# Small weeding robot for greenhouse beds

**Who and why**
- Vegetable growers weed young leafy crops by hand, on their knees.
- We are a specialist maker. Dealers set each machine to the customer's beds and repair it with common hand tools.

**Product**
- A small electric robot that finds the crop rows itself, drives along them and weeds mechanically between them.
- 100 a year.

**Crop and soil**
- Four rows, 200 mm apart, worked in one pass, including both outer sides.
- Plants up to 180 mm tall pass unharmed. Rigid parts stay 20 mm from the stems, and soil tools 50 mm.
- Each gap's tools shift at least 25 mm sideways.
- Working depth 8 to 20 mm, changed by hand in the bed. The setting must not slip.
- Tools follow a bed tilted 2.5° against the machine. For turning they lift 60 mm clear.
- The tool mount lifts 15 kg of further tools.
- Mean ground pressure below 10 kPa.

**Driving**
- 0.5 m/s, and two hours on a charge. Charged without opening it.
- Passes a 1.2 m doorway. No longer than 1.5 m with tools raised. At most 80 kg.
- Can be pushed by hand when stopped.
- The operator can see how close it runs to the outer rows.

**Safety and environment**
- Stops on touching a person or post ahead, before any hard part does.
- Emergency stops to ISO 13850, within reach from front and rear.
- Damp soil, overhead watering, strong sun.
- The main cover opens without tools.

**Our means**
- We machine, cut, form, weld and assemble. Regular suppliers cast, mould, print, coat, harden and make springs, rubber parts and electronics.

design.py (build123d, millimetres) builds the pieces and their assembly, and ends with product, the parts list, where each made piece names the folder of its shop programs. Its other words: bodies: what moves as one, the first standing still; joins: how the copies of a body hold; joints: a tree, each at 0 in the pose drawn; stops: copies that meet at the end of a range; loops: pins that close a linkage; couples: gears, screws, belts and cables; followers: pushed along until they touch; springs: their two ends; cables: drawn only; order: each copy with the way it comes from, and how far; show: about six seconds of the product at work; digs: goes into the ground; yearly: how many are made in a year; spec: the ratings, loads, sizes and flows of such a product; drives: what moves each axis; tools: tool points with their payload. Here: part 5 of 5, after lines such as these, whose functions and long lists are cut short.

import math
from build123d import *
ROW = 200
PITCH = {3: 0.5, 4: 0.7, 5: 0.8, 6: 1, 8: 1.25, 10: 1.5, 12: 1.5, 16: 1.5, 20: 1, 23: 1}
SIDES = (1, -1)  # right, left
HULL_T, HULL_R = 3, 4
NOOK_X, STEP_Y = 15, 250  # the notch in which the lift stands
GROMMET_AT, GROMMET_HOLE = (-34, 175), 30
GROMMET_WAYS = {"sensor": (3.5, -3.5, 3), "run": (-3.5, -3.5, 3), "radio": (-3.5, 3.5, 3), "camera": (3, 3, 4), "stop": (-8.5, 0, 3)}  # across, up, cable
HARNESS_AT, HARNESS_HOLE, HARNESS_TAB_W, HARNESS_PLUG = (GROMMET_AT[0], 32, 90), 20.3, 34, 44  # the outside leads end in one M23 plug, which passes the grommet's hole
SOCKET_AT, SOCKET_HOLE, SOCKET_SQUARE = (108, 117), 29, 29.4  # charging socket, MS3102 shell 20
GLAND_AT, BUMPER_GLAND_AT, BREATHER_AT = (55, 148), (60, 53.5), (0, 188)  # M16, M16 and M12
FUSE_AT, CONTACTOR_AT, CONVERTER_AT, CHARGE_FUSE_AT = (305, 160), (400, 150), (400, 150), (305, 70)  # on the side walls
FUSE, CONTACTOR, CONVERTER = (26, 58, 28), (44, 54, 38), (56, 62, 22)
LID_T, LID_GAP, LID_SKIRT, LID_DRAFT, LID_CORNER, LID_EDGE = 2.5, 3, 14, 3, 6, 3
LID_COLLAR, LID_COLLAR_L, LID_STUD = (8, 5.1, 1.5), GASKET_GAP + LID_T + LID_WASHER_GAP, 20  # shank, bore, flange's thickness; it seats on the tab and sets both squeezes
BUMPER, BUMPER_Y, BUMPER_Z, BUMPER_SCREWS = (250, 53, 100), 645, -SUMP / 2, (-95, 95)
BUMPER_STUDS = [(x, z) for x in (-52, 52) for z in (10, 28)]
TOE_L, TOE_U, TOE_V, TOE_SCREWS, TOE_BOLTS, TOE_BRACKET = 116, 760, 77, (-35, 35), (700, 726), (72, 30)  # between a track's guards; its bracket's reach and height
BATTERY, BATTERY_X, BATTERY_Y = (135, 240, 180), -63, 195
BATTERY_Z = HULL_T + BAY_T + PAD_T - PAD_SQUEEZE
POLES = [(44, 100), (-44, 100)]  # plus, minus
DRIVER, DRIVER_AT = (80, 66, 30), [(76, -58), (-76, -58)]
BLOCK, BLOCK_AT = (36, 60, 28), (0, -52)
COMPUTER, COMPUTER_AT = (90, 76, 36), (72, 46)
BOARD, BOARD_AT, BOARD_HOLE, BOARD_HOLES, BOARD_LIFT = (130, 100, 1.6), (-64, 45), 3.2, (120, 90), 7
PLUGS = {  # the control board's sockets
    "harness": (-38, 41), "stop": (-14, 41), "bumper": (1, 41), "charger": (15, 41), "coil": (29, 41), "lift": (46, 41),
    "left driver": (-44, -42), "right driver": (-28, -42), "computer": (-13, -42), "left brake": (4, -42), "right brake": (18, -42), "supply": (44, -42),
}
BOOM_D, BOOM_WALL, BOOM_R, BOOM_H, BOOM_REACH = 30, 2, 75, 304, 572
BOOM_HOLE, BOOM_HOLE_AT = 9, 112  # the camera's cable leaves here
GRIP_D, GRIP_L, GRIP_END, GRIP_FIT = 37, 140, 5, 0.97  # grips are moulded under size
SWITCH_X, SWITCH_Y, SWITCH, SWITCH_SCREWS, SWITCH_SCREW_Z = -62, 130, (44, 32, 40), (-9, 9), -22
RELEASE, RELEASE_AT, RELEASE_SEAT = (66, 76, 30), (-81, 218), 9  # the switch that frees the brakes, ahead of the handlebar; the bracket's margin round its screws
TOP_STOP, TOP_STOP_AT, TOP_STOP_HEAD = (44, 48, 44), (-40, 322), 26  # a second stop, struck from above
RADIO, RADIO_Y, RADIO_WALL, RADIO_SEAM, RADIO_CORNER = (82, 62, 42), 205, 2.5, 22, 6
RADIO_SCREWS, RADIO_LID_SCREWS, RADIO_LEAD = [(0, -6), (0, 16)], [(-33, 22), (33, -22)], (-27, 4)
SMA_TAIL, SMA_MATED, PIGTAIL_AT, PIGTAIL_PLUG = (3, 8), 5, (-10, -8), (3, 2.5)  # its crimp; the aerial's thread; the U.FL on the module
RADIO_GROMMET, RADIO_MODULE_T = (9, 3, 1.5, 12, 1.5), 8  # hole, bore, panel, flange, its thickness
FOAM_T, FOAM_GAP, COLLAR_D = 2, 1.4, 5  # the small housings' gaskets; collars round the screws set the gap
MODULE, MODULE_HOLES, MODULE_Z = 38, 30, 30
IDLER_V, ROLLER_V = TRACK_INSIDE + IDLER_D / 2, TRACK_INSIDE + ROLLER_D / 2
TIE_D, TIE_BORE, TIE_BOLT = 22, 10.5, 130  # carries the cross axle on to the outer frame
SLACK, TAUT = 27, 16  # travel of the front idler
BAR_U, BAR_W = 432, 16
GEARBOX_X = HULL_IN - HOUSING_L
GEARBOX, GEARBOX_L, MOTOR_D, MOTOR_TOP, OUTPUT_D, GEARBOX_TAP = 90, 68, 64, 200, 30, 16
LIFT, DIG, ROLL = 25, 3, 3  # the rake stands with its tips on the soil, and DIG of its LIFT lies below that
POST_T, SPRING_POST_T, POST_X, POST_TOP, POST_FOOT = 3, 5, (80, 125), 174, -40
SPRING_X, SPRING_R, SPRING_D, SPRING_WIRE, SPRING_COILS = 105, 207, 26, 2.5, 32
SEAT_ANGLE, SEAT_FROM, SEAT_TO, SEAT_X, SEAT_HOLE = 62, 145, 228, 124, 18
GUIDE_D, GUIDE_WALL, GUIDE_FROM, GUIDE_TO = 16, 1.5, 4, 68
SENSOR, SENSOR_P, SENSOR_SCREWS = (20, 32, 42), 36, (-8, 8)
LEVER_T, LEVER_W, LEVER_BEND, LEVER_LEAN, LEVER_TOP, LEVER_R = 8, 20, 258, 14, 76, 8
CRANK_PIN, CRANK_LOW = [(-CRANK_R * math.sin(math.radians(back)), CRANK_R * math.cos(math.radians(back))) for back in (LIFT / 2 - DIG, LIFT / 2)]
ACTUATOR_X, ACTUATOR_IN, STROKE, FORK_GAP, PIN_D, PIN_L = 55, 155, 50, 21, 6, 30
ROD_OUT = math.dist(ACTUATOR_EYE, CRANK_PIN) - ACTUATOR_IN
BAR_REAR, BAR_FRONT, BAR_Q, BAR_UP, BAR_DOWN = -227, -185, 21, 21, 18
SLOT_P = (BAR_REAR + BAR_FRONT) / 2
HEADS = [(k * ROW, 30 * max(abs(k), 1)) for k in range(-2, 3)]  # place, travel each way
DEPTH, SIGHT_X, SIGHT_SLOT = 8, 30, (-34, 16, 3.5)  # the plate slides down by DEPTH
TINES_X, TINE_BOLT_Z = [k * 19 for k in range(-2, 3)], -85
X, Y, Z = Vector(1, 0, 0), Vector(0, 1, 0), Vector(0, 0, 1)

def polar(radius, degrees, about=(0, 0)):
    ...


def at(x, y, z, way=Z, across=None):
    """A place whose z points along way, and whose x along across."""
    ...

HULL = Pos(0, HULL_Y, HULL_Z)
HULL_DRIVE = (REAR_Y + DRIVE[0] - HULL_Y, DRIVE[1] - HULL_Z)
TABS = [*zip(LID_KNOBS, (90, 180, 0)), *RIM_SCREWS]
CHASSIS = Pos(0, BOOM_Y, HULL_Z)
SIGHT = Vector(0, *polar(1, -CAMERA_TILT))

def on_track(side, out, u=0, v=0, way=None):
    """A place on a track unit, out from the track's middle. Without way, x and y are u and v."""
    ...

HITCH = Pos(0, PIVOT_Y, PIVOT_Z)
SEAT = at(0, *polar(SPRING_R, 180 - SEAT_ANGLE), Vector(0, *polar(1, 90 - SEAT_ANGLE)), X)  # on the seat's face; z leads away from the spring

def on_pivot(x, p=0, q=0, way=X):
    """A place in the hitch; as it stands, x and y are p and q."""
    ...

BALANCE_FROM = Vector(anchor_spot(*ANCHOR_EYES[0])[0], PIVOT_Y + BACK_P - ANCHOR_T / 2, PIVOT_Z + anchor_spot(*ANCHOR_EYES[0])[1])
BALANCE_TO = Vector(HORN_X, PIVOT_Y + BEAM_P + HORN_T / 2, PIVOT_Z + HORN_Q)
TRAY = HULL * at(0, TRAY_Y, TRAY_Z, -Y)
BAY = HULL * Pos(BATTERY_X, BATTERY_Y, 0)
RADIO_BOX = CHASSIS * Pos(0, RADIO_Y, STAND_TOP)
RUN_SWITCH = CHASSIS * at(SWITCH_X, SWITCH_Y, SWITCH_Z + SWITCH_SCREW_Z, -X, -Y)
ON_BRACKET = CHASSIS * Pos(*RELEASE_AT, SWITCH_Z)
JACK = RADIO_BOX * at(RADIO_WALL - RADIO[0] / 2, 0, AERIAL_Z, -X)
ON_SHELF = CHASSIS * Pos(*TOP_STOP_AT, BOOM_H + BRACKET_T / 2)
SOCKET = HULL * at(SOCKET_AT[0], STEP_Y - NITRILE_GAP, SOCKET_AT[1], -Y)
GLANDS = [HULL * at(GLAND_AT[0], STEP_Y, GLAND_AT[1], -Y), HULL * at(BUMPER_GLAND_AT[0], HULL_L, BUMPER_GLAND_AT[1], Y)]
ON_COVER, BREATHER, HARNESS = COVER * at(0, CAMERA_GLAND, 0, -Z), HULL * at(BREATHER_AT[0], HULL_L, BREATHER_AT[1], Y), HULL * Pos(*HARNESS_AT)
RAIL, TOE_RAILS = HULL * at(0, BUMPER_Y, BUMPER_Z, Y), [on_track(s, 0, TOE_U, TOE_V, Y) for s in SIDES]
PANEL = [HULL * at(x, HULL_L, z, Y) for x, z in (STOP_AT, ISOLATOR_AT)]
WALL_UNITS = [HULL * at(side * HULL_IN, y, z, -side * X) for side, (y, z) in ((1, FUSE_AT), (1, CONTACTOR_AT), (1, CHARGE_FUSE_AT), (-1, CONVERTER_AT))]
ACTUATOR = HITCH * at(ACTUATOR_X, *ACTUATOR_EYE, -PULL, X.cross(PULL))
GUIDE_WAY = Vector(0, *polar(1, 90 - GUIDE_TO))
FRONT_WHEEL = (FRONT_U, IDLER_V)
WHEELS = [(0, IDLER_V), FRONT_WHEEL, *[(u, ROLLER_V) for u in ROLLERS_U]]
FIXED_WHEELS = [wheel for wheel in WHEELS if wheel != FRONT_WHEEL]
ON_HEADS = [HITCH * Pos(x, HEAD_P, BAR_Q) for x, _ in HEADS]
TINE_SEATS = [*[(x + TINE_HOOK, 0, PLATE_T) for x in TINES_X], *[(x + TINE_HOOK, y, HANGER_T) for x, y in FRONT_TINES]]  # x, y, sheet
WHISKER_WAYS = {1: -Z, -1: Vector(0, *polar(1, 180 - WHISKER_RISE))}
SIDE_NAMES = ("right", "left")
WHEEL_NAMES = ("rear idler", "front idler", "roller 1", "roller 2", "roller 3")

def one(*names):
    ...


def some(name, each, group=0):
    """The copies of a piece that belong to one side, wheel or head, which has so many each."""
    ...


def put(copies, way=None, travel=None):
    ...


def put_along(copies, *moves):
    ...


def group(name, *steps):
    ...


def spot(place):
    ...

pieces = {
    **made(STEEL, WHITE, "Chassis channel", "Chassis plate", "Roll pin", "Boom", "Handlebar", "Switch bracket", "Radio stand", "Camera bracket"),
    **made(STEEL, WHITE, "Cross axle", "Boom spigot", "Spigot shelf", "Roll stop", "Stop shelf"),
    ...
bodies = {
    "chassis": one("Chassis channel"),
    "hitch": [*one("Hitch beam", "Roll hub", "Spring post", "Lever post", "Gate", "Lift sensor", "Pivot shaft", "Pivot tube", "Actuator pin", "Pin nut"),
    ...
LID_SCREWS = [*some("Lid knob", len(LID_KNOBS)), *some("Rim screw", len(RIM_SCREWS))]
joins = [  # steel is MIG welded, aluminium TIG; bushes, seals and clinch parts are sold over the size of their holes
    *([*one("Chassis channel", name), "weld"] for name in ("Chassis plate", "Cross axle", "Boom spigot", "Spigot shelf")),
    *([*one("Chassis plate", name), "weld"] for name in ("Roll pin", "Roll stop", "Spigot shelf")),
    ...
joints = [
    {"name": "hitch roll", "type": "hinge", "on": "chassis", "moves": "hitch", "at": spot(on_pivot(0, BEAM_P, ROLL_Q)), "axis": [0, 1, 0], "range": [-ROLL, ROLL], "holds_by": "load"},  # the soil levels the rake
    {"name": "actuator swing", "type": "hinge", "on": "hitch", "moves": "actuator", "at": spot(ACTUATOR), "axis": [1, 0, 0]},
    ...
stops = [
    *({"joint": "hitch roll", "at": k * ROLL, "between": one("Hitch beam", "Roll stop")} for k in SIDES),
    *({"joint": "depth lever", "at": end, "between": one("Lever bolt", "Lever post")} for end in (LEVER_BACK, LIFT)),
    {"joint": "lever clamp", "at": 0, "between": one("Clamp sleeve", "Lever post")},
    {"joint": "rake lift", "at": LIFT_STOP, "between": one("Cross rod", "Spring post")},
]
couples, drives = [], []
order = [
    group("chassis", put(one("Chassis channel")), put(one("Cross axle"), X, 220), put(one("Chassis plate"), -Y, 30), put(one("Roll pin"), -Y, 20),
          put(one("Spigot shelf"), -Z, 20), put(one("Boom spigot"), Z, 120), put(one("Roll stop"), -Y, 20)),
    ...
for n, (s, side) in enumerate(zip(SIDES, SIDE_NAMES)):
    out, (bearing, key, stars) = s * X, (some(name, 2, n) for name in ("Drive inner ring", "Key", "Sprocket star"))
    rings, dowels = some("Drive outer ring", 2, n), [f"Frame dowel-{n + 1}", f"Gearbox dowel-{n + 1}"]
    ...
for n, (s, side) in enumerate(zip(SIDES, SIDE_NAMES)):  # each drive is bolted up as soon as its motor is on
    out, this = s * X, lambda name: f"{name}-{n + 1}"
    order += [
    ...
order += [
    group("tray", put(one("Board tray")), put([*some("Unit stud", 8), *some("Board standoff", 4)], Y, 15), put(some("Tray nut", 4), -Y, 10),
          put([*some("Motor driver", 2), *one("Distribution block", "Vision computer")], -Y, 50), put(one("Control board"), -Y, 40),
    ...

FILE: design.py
for n, (s, side) in enumerate(zip(SIDES, SIDE_NAMES)):
    out, this = s * X, lambda name: f"{name}-{n + 1}"
    slider, stars, guard_nuts = f"{side} tensioner", some("Sprocket star", 2, n), some("Guard nut", 6, n)
    slide_washers, guide_rings, toe_nuts, toe_bolts = some("Slide washer", 2, n), some("Guide ring", 2, n), some("Toe nut", 4, n), some("Toe bolt", 4, n)
    joins += [[copy, this("Toe bracket"), "press"] for copy in toe_nuts]
    joins += [[copy, this(frame), "press"] for k, frame in enumerate(("Outer frame", "Inner frame")) for copy in guard_nuts[k::2]]
    joins.append([this("Fork nut"), this("Tension fork"), "weld"])
    order += [
        put([this("Dirt seal")], out, 70), put([some("Key", 2, n)[1]], Z, 20),
        *(group(f"{side} star {k + 1}", put([stars[k]]), put([guide_rings[k]], way, 10)) for k, way in enumerate((out, -out))),
        group(f"{side} sprocket", put([this("Sprocket hub")]), put([f"@{side} star 1"], -out, 20), put([f"@{side} star 2"], out, 20)),
        put([f"@{side} sprocket"], out, 80), put([this("Shaft cap")], out, 10), put([this("Sprocket bolt")], out, 25),
    ]
    for k, (name, (u, v)) in enumerate(zip(WHEEL_NAMES, WHEELS)):
        count, body = n * len(WHEELS) + k, f"{side} {name}"
        wheel, axle_ = f"Idler-{2 * n + k + 1}" if k < 2 else f"Roller-{3 * n + k - 1}", f"Wheel axle-{count + 1}"
        inner, outer = (some(f"Wheel {ring} ring", 2, count) for ring in ("inner", "outer"))
        kind, place = ("Slide", n) if (u, v) == FRONT_WHEEL else ("Axle", n * len(FIXED_WHEELS) + FIXED_WHEELS.index((u, v)))
        sleeves, bolts = (some(f"{kind} {piece}", 2, place) for piece in ("sleeve", "bolt"))
        bodies[body] = [wheel, *outer]
        if name == "front idler":
            bodies[slider] = [this("Tension fork"), this("Fork nut"), axle_, *inner, *sleeves, *bolts, *slide_washers]
            joints.append({"name": slider, "type": "slide", "on": "chassis", "moves": slider, "at": spot(on_track(s, 0, u, v)), "axis": [0, 1, 0], "range": [-SLACK, TAUT]})
            stops += [{"joint": slider, "at": end, "between": [axle_, this("Outer frame")]} for end in (-SLACK, TAUT)]
        joints.append({"name": body, "type": "hinge", "on": slider if name == "front idler" else "chassis", "moves": body, "at": spot(on_track(s, 0, u, v)), "axis": [-1, 0, 0]})
        couples.append({"follows": body, "drive": f"{side} track", "between": [wheel, stars[k % 2]], "belt": this("Track")})
        joins += [[copy, wheel, "press"] for copy in outer]
        order += [
            group(body, put([wheel]), put([axle_], out, 100), put([inner[0], outer[0]], out, 50), put([inner[1], outer[1]], -out, 50), put(sleeves[:1], out, 40), put(sleeves[1:], -out, 40)),
        ]
        if name == "front idler":
            order += [
                group(f"{side} fork", put([this("Tension fork")]), put([this("Fork nut")], -Y, 10)),
                group(slider, put([this("Tension bar")]), put([this("Tension screw")], -Y, 90), put([this("Thrust nut")], Y, 70), put([f"@{side} fork"], Y, 30), put([f"@{body}"], Y, 90)),
                put([f"@{slider}"], out, 110), put(some("Bar bolt", 2, n)[1:], -out, 20), put(slide_washers[1:], -out, 10),
            ]
        else:
            order.append(put([f"@{body}"], out, 110))
        order.append(put(bolts[1:], -out, 20))
    bodies[f"{side} tension screw"] = [this("Tension screw"), this("Thrust nut")]
    joins.append([this("Thrust nut"), this("Tension screw"), "glue"])  # thread locker
    joints.append({"name": f"{side} tension screw", "type": "hinge", "on": "chassis", "moves": f"{side} tension screw", "at": spot(on_track(s, 0, BAR_U, IDLER_V)), "axis": [0, -1, 0],
                   "range": [-SLACK * 360 / PITCH[8], TAUT * 360 / PITCH[8]]})
    couples.append({"follows": slider, "drive": f"{side} tension screw", "ratio": PITCH[8] / 360, "between": [this("Fork nut"), this("Tension screw")]})
    whisker, guards = ("Short whisker-1", "Long whisker-1")[n], [this("Right guard"), this("Left guard")][::s]
    order += [
        put([this("Frame tie")], out, 20),
        {"put": [this("Track")], "in_place": "wound"},  # an endless band, laid over the wheels with the front idler slack
        group(f"{side} cheek", put([f"Cheek-{n + 3}"]), put([this("Whisker post")], out, 20), put([this("Post screw")], -out, 20), put([this("Outer frame")], -out, 20),
              put(guard_nuts[::2], -out, 10), put(some("Cheek bolt", 4, n), -out, 30), put([*some("Cheek nut", 3, n), this("Cheek pillar")], out, 20)),
        put([f"@{side} cheek"], out, 40), put(slide_washers[:1], out, 10), put([*some("Axle bolt", 8, n)[::2], some("Slide bolt", 2, n)[0], some("Bar bolt", 2, n)[0]], out, 20),
        put([this("Cross axle bolt")], out, TIE_BOLT + 5),
        put(some("Guard spacer", 6, n)[1::2], -out, 10), {"put": guards[1:], "path": [list(-out * 2), [0, -20, 0], list(-out * 90)]}, put(some("Guard bolt", 6, n)[1::2], -out, 20),
        put(some("Guard spacer", 6, n)[::2], out, 10), put(guards[:1], out, 100), put(some("Guard bolt", 6, n)[::2], out, 20),
        put(some("Lap nut", 2, n)[:1], -Z, 60), put(some("Lap nut", 2, n)[1:], Z, 40), put(some("Lap bolt", 2, n), -Y, 20),
        group(f"{side} toe", put([this("Toe bracket")]), put(toe_nuts[::2], -out, 10), put(toe_nuts[1::2], out, 10), put([this("Toe bumper")], Y, 20), put(some("Toe screw", 2, n), -Y, 20)),
        put([f"@{side} toe"], Y, 100), put(toe_bolts[::2], out, 20), put(toe_bolts[1::2], -out, 20),
        put([whisker], WHISKER_WAYS[s], 60), put([this("Whisker grip")], -WHISKER_WAYS[s], 50), put([this("Whisker screw")], out, 20),
    ]
order += [
    group("bumper", put(one("Bumper brace")), put(one("Bumper"), Y, 20), put(some("Bumper screw", len(BUMPER_SCREWS)), -Y, 20)), put(["@bumper"], Y, 60), put(some("Brace nut", 4), Y, 20),
    put(one("Spring anchor"), -Y, 70), put(some("Anchor bolt", 2), -Y, 20),
    group("hitch", put(one("Hitch beam")), put(one("Roll hub"), -Y, 50), put(one("Spring post", "Lever post"), Z, 70), put(one("Gate"), Z, 50), put(some("Actuator lug", 2), -Y, 30),
          put(one("Roll bush"), Y, 25), put(["Roll bush-2"], -Y, 25), put(one("Lift sensor"), Z, 20), put(some("Sensor screw", 2), -Z, 20)),
    put(["@hitch"], -Y, 260), put(one("Roll washer"), -Y, 10), put(one("Roll bolt"), -Y, 30),
    group("rake", put(one("Toolbar")), put(one("Rake arm"), -Z, 30), put(["Rake arm-2"], -Z, 30), put(one("Cross rod"), X, 310), put(one("Spring guide"), Z, 20),
          put(one("Guide plug"), GUIDE_WAY, 15),
          put(one("Arm bush"), -X, 15), put(["Arm bush-2"], X, 15),
          {"put": one("Float spring"), "turn": {"at": spot(HITCH), "axis": [-1, 0, 0], "angle": GUIDE_TO}, "from": [0, 1, 0], "travel": 30}),
    {"put": ["@rake"], "turn": {"at": spot(HITCH), "axis": [1, 0, 0], "angle": GUIDE_TO - SEAT_ANGLE + 3}, "from": [0, -1, 0], "travel": 100},
    group("lever", put(one("Depth lever")), put(one("Lever hub"), -X, 20)),
    put(["@lever"], -Z, 400), put(one("Lever bolt"), -X, 120),
    group("lever clamp", put(one("Clamp sleeve")), put(one("Lever nut"), X, 10)), put(["@lever clamp"], X, 60),
    group("crank", put(one("Crank hub")), put(one("Crank cheek"), -X, 20), put(["Crank cheek-2"], X, 20), put(one("Crank bush"), -X, 15), put(["Crank bush-2"], X, 15)),
    {"put": ["@crank"], "path": [[0, -6, 0], [0, 0, -200]]},
    put(one("Pivot tube"), Z, 120), put(one("Pivot shaft"), -X, 310),
    put(one("Pivot washer"), X, 10), put(one("Pivot bolt"), X, 25), put(["Pivot washer-2"], -X, 10), put(["Pivot bolt-2"], -X, 25),
    put(one("Lift flag"), GUIDE_WAY, 15), put(one("Flag screw"), GUIDE_WAY, 20),
    put(one("Lever grip"), Vector(polar(1, 90 + LEVER_LEAN)[0], 0, polar(1, 90 + LEVER_LEAN)[1]), 60),
    put(one("Actuator case", "Actuator rod"), Z, 200), put(one("Actuator pin"), X, 120), put(one("Pin nut"), -X, 12),
    put(["Actuator pin-2"], -X, 120), {"put": ["Pin nut-2"], "path": [[25, 0, 0], [0, -70, 0], [90, 0, 0]]},
    {"put": one("Balance spring"), "in_place": "opened"},  # stretched and hooked into its eyes
]
for n, (x, travel) in enumerate(HEADS):
    name, this = f"head {n + 1}", lambda name: f"{name}-{n + 1}"
    tines, bolts, nuts = (some(piece, len(TINE_SEATS), n) for piece in ("Tine", "Tine bolt", "Tine nut"))
    plate, row, clamps = f"plate {n + 1}", len(TINES_X), some("Plate bolt", 2, n)
    bodies[name] = [*map(this, ("Saddle", "Tine hanger", "Saddle spacer", "Saddle bolt", "Saddle nut")), *clamps, *some("Plate nut", 2, n), *tines[row:], *bolts[row:], *nuts[row:]]
    bodies[plate] = [this("Head plate"), *tines[:row], *bolts[:row], *nuts[:row]]
    joints.append({"name": name, "type": "slide", "on": "rake", "moves": name, "at": spot(on_pivot(x, SLOT_P, BAR_Q)), "axis": [1, 0, 0], "range": [-travel, travel], "holds_by": [this("Tine hanger"), "Toolbar-1"]})
    joins += [[nut, this("Saddle"), "weld"] for nut in some("Plate nut", 2, n)]  # projection welds
    joints.append({"name": plate, "type": "slide", "on": name, "moves": plate, "at": spot(ON_HEADS[n]), "axis": [0, 0, -1], "range": [0, DEPTH], "holds_by": [this("Head plate"), this("Saddle")]})
    stops += [{"joint": plate, "at": end, "between": [this("Head plate"), bolt]} for end, bolt in zip((DEPTH, 0), clamps)]
    stops += [{"joint": name, "at": k * travel, "between": [this("Saddle bolt"), "Toolbar-1"]} for k in SIDES]
    order += [
        group(f"saddle {n + 1}", put([this("Saddle")]), put(some("Plate nut", 2, n), Y, 70)),
        group(name, put([this("Head plate")]), put(tines[:row], Y, 110), put(bolts[:row], Y, 25), put(nuts[:row], -Y, 20),
              put([f"@saddle {n + 1}"], Y, 20), put(clamps, -Y, 25)),
        group(f"hanger {n + 1}", put([this("Tine hanger")]), put(tines[row:], Y, 110), put(bolts[row:], Y, 25), put(nuts[row:], -Y, 20)),
        put([this("Saddle spacer")], Z, 30), put([f"@{name}"], -Y, 110), put([this("Saddle bolt")], Z, 50),
        {"put": [f"@hanger {n + 1}"], "path": [[0, 0, -16], [0, 25, 0], [0, 0, -350]]}, put([this("Saddle nut")], -Z, 20),
    ]
order += [
    group("boom", put(one("Boom")), put(one("Handlebar"), Z, 40), put(one("Switch bracket"), -X, 70), put(one("Radio stand"), Z, 30), put(one("Stop shelf"), -X, 20), put(one("Camera bracket"), Y, 30),
          put(some("Switch nut", 2), X, 8), put(some("Radio nut", 2), -Z, 10), put(some("Camera nut", 2), SIGHT.cross(X), 8),
          put(one("Release switch", "Release lever"), Z, 20), put(some("Release screw", 2), -Z, 20)),
    put(["@boom"], Z, 330), put(one("Fit bolt", "Boom bolt"), -X, 50), *(put_along(copies, X * 20, Y * 60, X * 60, -Z * 200) for copies in (one("Fit washer"), one("Fit nut", "Boom nut"))),
    put(one("Boom grommet"), Z, 10), put(["Boom grommet-2"], Y, 10), put(one("Top stop"), Z, 20), put(some("Stop screw", 2), -Z, 20),
    put(one("Run switch"), -X, 20), put(some("Switch screw", 2), -X, 50),
    group("radio", put(one("Radio box")), put(one("Radio grommet"), -Z, 10), put(one("Aerial jack"), X, 15), put(one("Aerial washer"), -X, 15), put(one("Aerial nut"), -X, 15), put(one("Aerial"), -X, 20)),
    group("radio lid", put(one("Radio lid")), put(one("Radio gasket"), -Z, 10)),
    put(["@radio"], Z, 30), put_along(one("Radio module"), X * 2, Z * 30), put(some("Radio screw", 2), Z, 30), put(["@radio lid"], Z, 20), put(some("Radio lid screw", 2), Z, 30),
    group("cover", put(one("Camera cover")), put(one("Camera gland"), -SIGHT, 20), put(one("Camera gland nut"), SIGHT, 12), put(one("Camera gasket"), SIGHT, 15)),
    group("camera", put(one("Camera housing")), put(one("Camera window"), SIGHT, 20), put(one("Camera module"), -SIGHT, 80), put(some("Module screw", 2), -SIGHT, 60),
          put(["@cover"], -SIGHT, 30), put(some("Cover screw", 4), -SIGHT, 30)),
    put(["@camera"], X.cross(SIGHT), 80), put(some("Camera screw", 2), X.cross(SIGHT), 20),
    group("lid", put(one("Lid")), put(one("Lid gasket"), -Z, 30)),
    *(group(f"lid screw {k}", put([screw]), put([f"Lid collar-{k}"], -Z, 20), put([f"Lid washer-{k}"], -Z, 20)) for k, screw in enumerate(LID_SCREWS, 1)),
    {"put": ["@lid"], "path": [[0, 0, LID_SKIRT + 1], [-320, 0, 0]]},
    *(put_along([f"@lid screw {k}"], Z * LID_STUD, *((X * 35, Z * 150) if abs(x) < BOOM_D else ())) for k, ((x, _), _) in enumerate(TABS, 1)),  # one stands under the boom
    put(one("Grip"), X, GRIP_L), put(["Grip-2"], -X, GRIP_L),
]


def cable(d, colour, *corners):
    """Runs straight between its corners and bends at them. A corner is a point of the chassis, or (body, point)."""
    on, points = zip(*(c if isinstance(c, tuple) else ("chassis", c) for c in corners))
    legs = [b - a for a, b in zip(points, points[1:])]
    through = [[on[0], points[0], legs[0]]]
    for k, (a, b) in enumerate(zip(legs, legs[1:]), 1):
        room = min(a.length * (0.95 if k == 1 else 0.48), b.length * (0.95 if k == len(legs) - 1 else 0.48))
        reach = min(5 * d * math.tan(math.radians(a.get_angle(b)) / 2), room)
        through += [[on[k], points[k] - a.normalized() * reach, a], [on[k], points[k] + b.normalized() * reach, b]]
    through.append([on[-1], points[-1], legs[-1]])
    return {"d": d, "finish": f"{colour} rubber", "through": [[body, list(point), list(way.normalized())] for body, point, way in through]}


def inside(*corners):
    """Points in the hull's coordinates."""
    return [HULL.position + Vector(c) for c in corners]


def lead(place, *reaches):
    """Points on the line along which a cable leaves a terminal."""
    return [(place * Pos(0, 0, reach)).position for reach in reaches]


def plug(name, reach=42):
    return lead(TRAY * Pos(*BOARD_AT, BOARD_LIFT + BOARD[2]) * Pos(*PLUGS[name]), 0, reach)


def terminal(size, middle, x, y, reach=36):
    """On the face of a unit of the tray."""
    return lead(TRAY * Pos(*middle, size[2]) * Pos(x, y), 0, reach)


def pole(k, x=0):
    return lead(BAY * Pos(*POLES[k], BATTERY_Z + BATTERY[2] + 12) * Pos(x, 0), 0, 22)


def on_motor(side, high, radius, reach):
    return lead(HULL * at(side * (GEARBOX_X - GEARBOX_L / 2), HULL_DRIVE[0] + radius, HULL_DRIVE[1] + high, Y), 0, reach)


def on_wall_unit(k, size, way, up, reach):
    """On a unit's forward (1) or rearward (-1) end."""
    middle = (WALL_UNITS[k] * Pos(0, 0, size[2] / 2)).position
    return lead(at(*(middle + Y * way * size[0] / 2 + Z * up), Y * way), 0, reach)


def on_panel(k, x, z, reach):
    return lead(at(*(PANEL[k].position + Vector(x, -47, z)), -Y), 0, reach)


def to_grommet(name, reach):
    """From the harness plug up and out through the rear wall."""
    across, up, _ = GROMMET_WAYS[name]
    x, y, z = GROMMET_AT[0] + across, HARNESS_AT[1] + up, GROMMET_AT[1] + up
    return inside((x, y, HARNESS_AT[2] + HARNESS_PLUG), (x, y, z), (x, -reach, z))


def to_harness(start, z, across):
    """From the tray along the gap beside the battery, which so stays free to lift, and up into the harness socket."""
    gap, (x, y, top) = (BATTERY_X + BATTERY[0] / 2 + NOOK_X - HULL_T) / 2, HARNESS_AT
    return [*start, *inside((gap, 440, z + 125), (gap, 290, z), (gap, y + across, z), (x + across, y + across, z), (x + across, y + across, top - 14))]


def by_boom(*corners):
    return [CHASSIS.position + Vector(c) for c in corners]


def on_bend(x, radius, degrees):
    """Beside the boom's bend; 180 is its foot and 90 its head."""
    return by_boom((x, *polar(radius, degrees, (BOOM_R, BOOM_H - BOOM_R))))[0]


# Rails
#   25.6 V battery, 60 A: 40 A fuse, isolator, contactor, the block's switched pole (6 mm2); it feeds both motor drivers (4 mm2, 25 A peak each) and, by a 5 A tap, the lift's bridge
#   24 V logic: the block's second plus pole, behind the isolator and ahead of the contactor; its 5 A taps feed the control board and the converter (1 mm2)
#   12 V, 3 A, from the converter: vision computer, whose USB port gives the camera 5 V 0.3 A
#   5 V, 0.5 A, and 3.3 V, 0.1 A, from the control board: radio receiver, controller and CAN transceiver
#   Charger, 29.2 V 10 A: socket, 15 A fuse and blocking diode, main fuse, battery (6 mm2); the socket is dead from inside, and the plug's pilot loop holds the stop relays off
# Loads; on the board each circuit has a socket of its own type or size
#   Track motors: each its driver, 3 x 2.5 mm2; Hall sensors and encoder: that driver's input, 10 x 0.14 mm2; drivers and computer: CAN from the board, 0.25 mm2 in JST XH
#   Brakes, 24 V 0.4 A, and the contactor's coil: each a switch with a 30 V clamp on the board, fed through the stop relays, 2 x 0.5 mm2 in Micro-Fit
#   Lift actuator, 1.5 A: the board's bridge, fed through the contactor, 2 x 0.75 mm2 in JST VH
#   Lift sensor, radio, run and release switch and top stop: one harness to the board, 16 x 0.25 mm2 in Micro-Fit; it and the camera's lead part at the M23 plug
#   Aerial: its jack, and a 1.13 mm coaxial pigtail to the receiver
#   Stop chain, fused 0.5 A, two channels: front stop, top stop and the three bumpers in series, 4 x 0.5 mm2 in Micro-Fit; each channel holds a force-guided relay by its own contact,
#   and the two in series feed the contactor's coil, the brakes and the drivers' enable. A third starts them, only as the run switch is let go; nothing bridges the chain
#   Pushing by hand, fused 1.5 A: with both relays dropped, and so the drives dead, the release lever feeds the brakes for as long as it is held
cables = [
    cable(5, "red", *pole(0), *inside((60, 284, 220), (124, 262, 214)), *on_wall_unit(0, FUSE, -1, 16, 30)[::-1]),
    cable(5, "red", *on_wall_unit(0, FUSE, 1, 16, 22), *inside((124, 372, 198), (124, 462, 198)), *on_panel(1, 8, 10, 30)[::-1]),
    cable(5, "red", *on_panel(1, 8, -10, 40), *on_wall_unit(1, CONTACTOR, 1, 12, 36)[::-1]),
    cable(5, "red", *on_wall_unit(1, CONTACTOR, 1, -18, 48), *terminal(BLOCK, BLOCK_AT, 0, 0, 50)[::-1]),
    cable(5, "black", *pole(1), *inside((-90, 340, 222), (-90, 466, 222)), *terminal(BLOCK, BLOCK_AT, -4, -20, 56)[::-1]),
    cable(5, "red", *on_panel(1, -8, -10, 24), *terminal(BLOCK, BLOCK_AT, 10, 20, 37)[::-1]),
    cable(5, "red", *lead(SOCKET * Pos(6, -5), -18, STEP_Y - CHARGE_FUSE_AT[0] + 6), *inside((SOCKET_AT[0] + 6, CHARGE_FUSE_AT[0] - 6, CHARGE_FUSE_AT[1] + FUSE[1] / 2))),
    cable(5, "red", *on_wall_unit(2, FUSE, 1, 16, 30), *on_wall_unit(0, FUSE, 1, -16, 30)[::-1]),
    cable(5, "black", *lead(SOCKET * Pos(-6, -5), -18, -60), *inside((14, 340, 100), (4, 440, 20)), *terminal(BLOCK, BLOCK_AT, 4, -20, 54)[::-1]),
    cable(3, "grey", *lead(SOCKET * Pos(-4, 6), -18, -60), *inside((-10, 345, 130), (-10, 450, 150)), *plug("charger", 62)[::-1]),
    cable(5, "grey", *terminal(BLOCK, BLOCK_AT, -10, 20, 46), *plug("supply", 66)[::-1]),
    cable(4, "grey", *terminal(BLOCK, BLOCK_AT, 0, 20, 66), *on_wall_unit(3, CONVERTER, 1, -18, 24)[::-1]),
    cable(4, "grey", *on_wall_unit(3, CONVERTER, 1, 0, 34), *terminal(COMPUTER, COMPUTER_AT, -30, 28, 51)[::-1]),
    cable(3, "grey", *plug("computer", 62), *terminal(COMPUTER, COMPUTER_AT, -30, -28, 34)[::-1]),
    cable(4, "grey", *plug("stop", 58), *on_panel(0, 0, 0, 26)[::-1]),
    cable(4, "grey", *plug("coil", 88), *on_wall_unit(1, CONTACTOR, 1, -3, 24)[::-1]),
    cable(4, "black", *plug("bumper", 52), *lead(GLANDS[1], -68, 46), *lead(RAIL * Pos(BUMPER_STUDS[-1][0], 0), -40, 0)),
    *(cable(4, "black", *lead(RAIL * Pos(side * (BUMPER[0] / 2 - 8), 0), 0, -28), *lead(RAIL * Pos(side * (ROW + TOE_SCREWS[0]), 0), -28),
            *lead(place * Pos(side * TOE_SCREWS[0], 5 - BUMPER[1] / 2), -45, 0)) for side, place in zip(SIDES, TOE_RAILS)),
    cable(4, "black", *plug("lift", 76), *inside((0, 445, GLAND_AT[1]), (0, 350, GLAND_AT[1]), (GLAND_AT[0], 310, GLAND_AT[1])), *lead(GLANDS[0], 50),
          *inside((GLAND_AT[0], 150, 105)), *(("actuator", point) for point in lead(ACTUATOR * at(-38, 0, 14, -Z), 45, 0))),
    cable(7, "black", *to_harness(plug("harness", 68), 44, -4)),
    cable(4, "black", *to_harness(terminal(COMPUTER, COMPUTER_AT, -10, 28, 38), 54, 4)),
    cable(3, "black", *to_grommet("sensor", 19), *by_boom((0, 21, 174), (36, 21, 180), (50, 30, 276)),
          *(("hitch", point) for point in lead(HITCH * at(SPRING_X, SENSOR_P + SENSOR[1] / 2, POST_TOP + 30, Y), 46, 0))),
    cable(3, "black", *to_grommet("run", 17), on_bend(-20, BOOM_R - 10, 185), on_bend(-18, BOOM_R - 10, 150), on_bend(-22, BOOM_R - 16, 115), *lead(RUN_SWITCH * at(0, -10, SWITCH[0] / 2, -Y), 16, 0)),
    cable(3, "grey", *lead(RUN_SWITCH * Pos(0, 12, SWITCH[0]), 0, 16), *by_boom((-142, 140, 266), (-174, 185, 285)), *lead(ON_BRACKET * at(-RELEASE[0] / 2, 0, RELEASE[2] / 2, -X), 42, 0)),
    cable(1.13, "grey", *lead(JACK, -SMA_TAIL[1], -SMA_TAIL[1] - 5), *lead(RADIO_BOX * at(*PIGTAIL_AT, RADIO_WALL + RADIO_MODULE_T + 1.5, -X), 7, PIGTAIL_PLUG[0] / 2)),
    cable(3, "black", *to_grommet("radio", 20), on_bend(-19, BOOM_R - 5, 185), on_bend(-19, BOOM_R - 4, 150), on_bend(-19, BOOM_R - 4, 115), *lead(RADIO_BOX * Pos(*RADIO_LEAD), -68, RADIO_WALL + RADIO_MODULE_T - 6)),
    cable(3, "black", *to_grommet("stop", 22), on_bend(-23, BOOM_R - 4, 185), on_bend(-22, BOOM_R - 3, 150), on_bend(-22, BOOM_R - 3, 115), *by_boom((-20, 215, BOOM_H - 9)),
          *lead(ON_SHELF * at(0, -TOP_STOP[1] / 2, 14, -Y), 30, 0)),
    cable(4, "black", *to_grommet("camera", 32), on_bend(-20, BOOM_R + 20, 180), on_bend(6, BOOM_R + 24, 145), on_bend(20, BOOM_R + 18, 115),
          *by_boom((0, BOOM_HOLE_AT, BOOM_H + 48), (0, BOOM_HOLE_AT, BOOM_H - 8), (0, BOOM_REACH - 60, BOOM_H), (0, BOOM_REACH + 8, BOOM_H)), *lead(ON_COVER, 31, 1.6 - MODULE_Z - FOAM_GAP)),
]
for side, name, middle in zip(SIDES, SIDE_NAMES, DRIVER_AT):
    cables += [
        *(cable(4, colour, *terminal(BLOCK, BLOCK_AT, side * 12, y, 44), *terminal(DRIVER, (middle[0], BLOCK_AT[1]), -side * 32, y, 42)[::-1]) for colour, y in (("red", 0), ("black", -20))),
        cable(7, "black", *terminal(DRIVER, middle, -side * 15, -24, 48), *on_motor(side, 90, MOTOR_D / 2, 39)[::-1]),
        cable(5, "grey", *terminal(DRIVER, middle, side * 26, 24, 64), *on_motor(side, MOTOR_TOP - 10, MOTOR_D / 2 - 9, 32)[::-1]),
        cable(3, "grey", *plug(f"{name} driver", 55), *terminal(DRIVER, middle, 0, 24, 32)[::-1]),
        cable(4, "grey", *plug(f"{name} brake", 94), *on_motor(side, 165, MOTOR_D / 2 - 3, 18)[::-1]),
    ]

product = {
    "name": "Small tracked AI weeding robot with a five-head tine rake",
    "yearly": 100,
    "pieces": pieces,
    "bodies": bodies,
    "joins": joins,
    "joints": joints,
    "stops": stops,
    "loops": [{"between": ["actuator rod", "crank"], "at": spot(on_pivot(ACTUATOR_X, *CRANK_PIN)), "axis": [1, 0, 0]}],
    "couples": couples,
    "followers": [{"joint": "rake lift", "between": one("Cross rod", "Crank cheek"), "toward": -1}],
    "springs": [
        {"copy": "Float spring-1", "from": ["rake", spot(on_pivot(SPRING_X, SLOT_P, BAR_Q))], "to": ["hitch", spot(HITCH * SEAT * Pos(SPRING_X, 0, 0))]},
        {"copy": "Balance spring-1", "from": ["chassis", list(BALANCE_FROM)], "to": ["hitch", list(BALANCE_TO)]},
    ],
    "drives": [*drives, {"joint": "lift actuator", "by": one("Actuator case", "Actuator rod"), "rated": 1000, "peak": 1000, "speed": 8, "brake": True}],
    "tools": [{"on": "Toolbar-1", "at": spot(on_pivot(0, SLOT_P, BAR_Q)), "payload_kg": 15}],
    "cables": cables,
    "order": order,
    "digs": some("Tine", len(HEADS) * len(TINE_SEATS)),
    "show": [
        {"move": {"lift actuator": ROD_OUT - STROKE}, "seconds": 0.6},
        {"move": {"right track": 180, "left track": 180, "hitch roll": ROLL - 1}, "seconds": 1, "steady": True},
        {"move": {"right track": 360, "left track": 360, "hitch roll": 0}, "seconds": 1, "steady": True},
        {"move": {"lift actuator": ROD_OUT}, "seconds": 1.5},
        {"move": {"right track": 540, "left track": 180}, "seconds": 1.2, "steady": True},
        {"move": {"lift actuator": 0}, "seconds": 1.2},
    ],
    "spec": {
        "grams": 62000,
        "volts": 25.6,
        "watts": 480,
        "work": [{"drive": "lift actuator", "by": "motor", "out": "rake lift", "travel": LIFT, "newtons": 30000, "rated": 1000}],  # 15 kg on the toolbar
    },
}
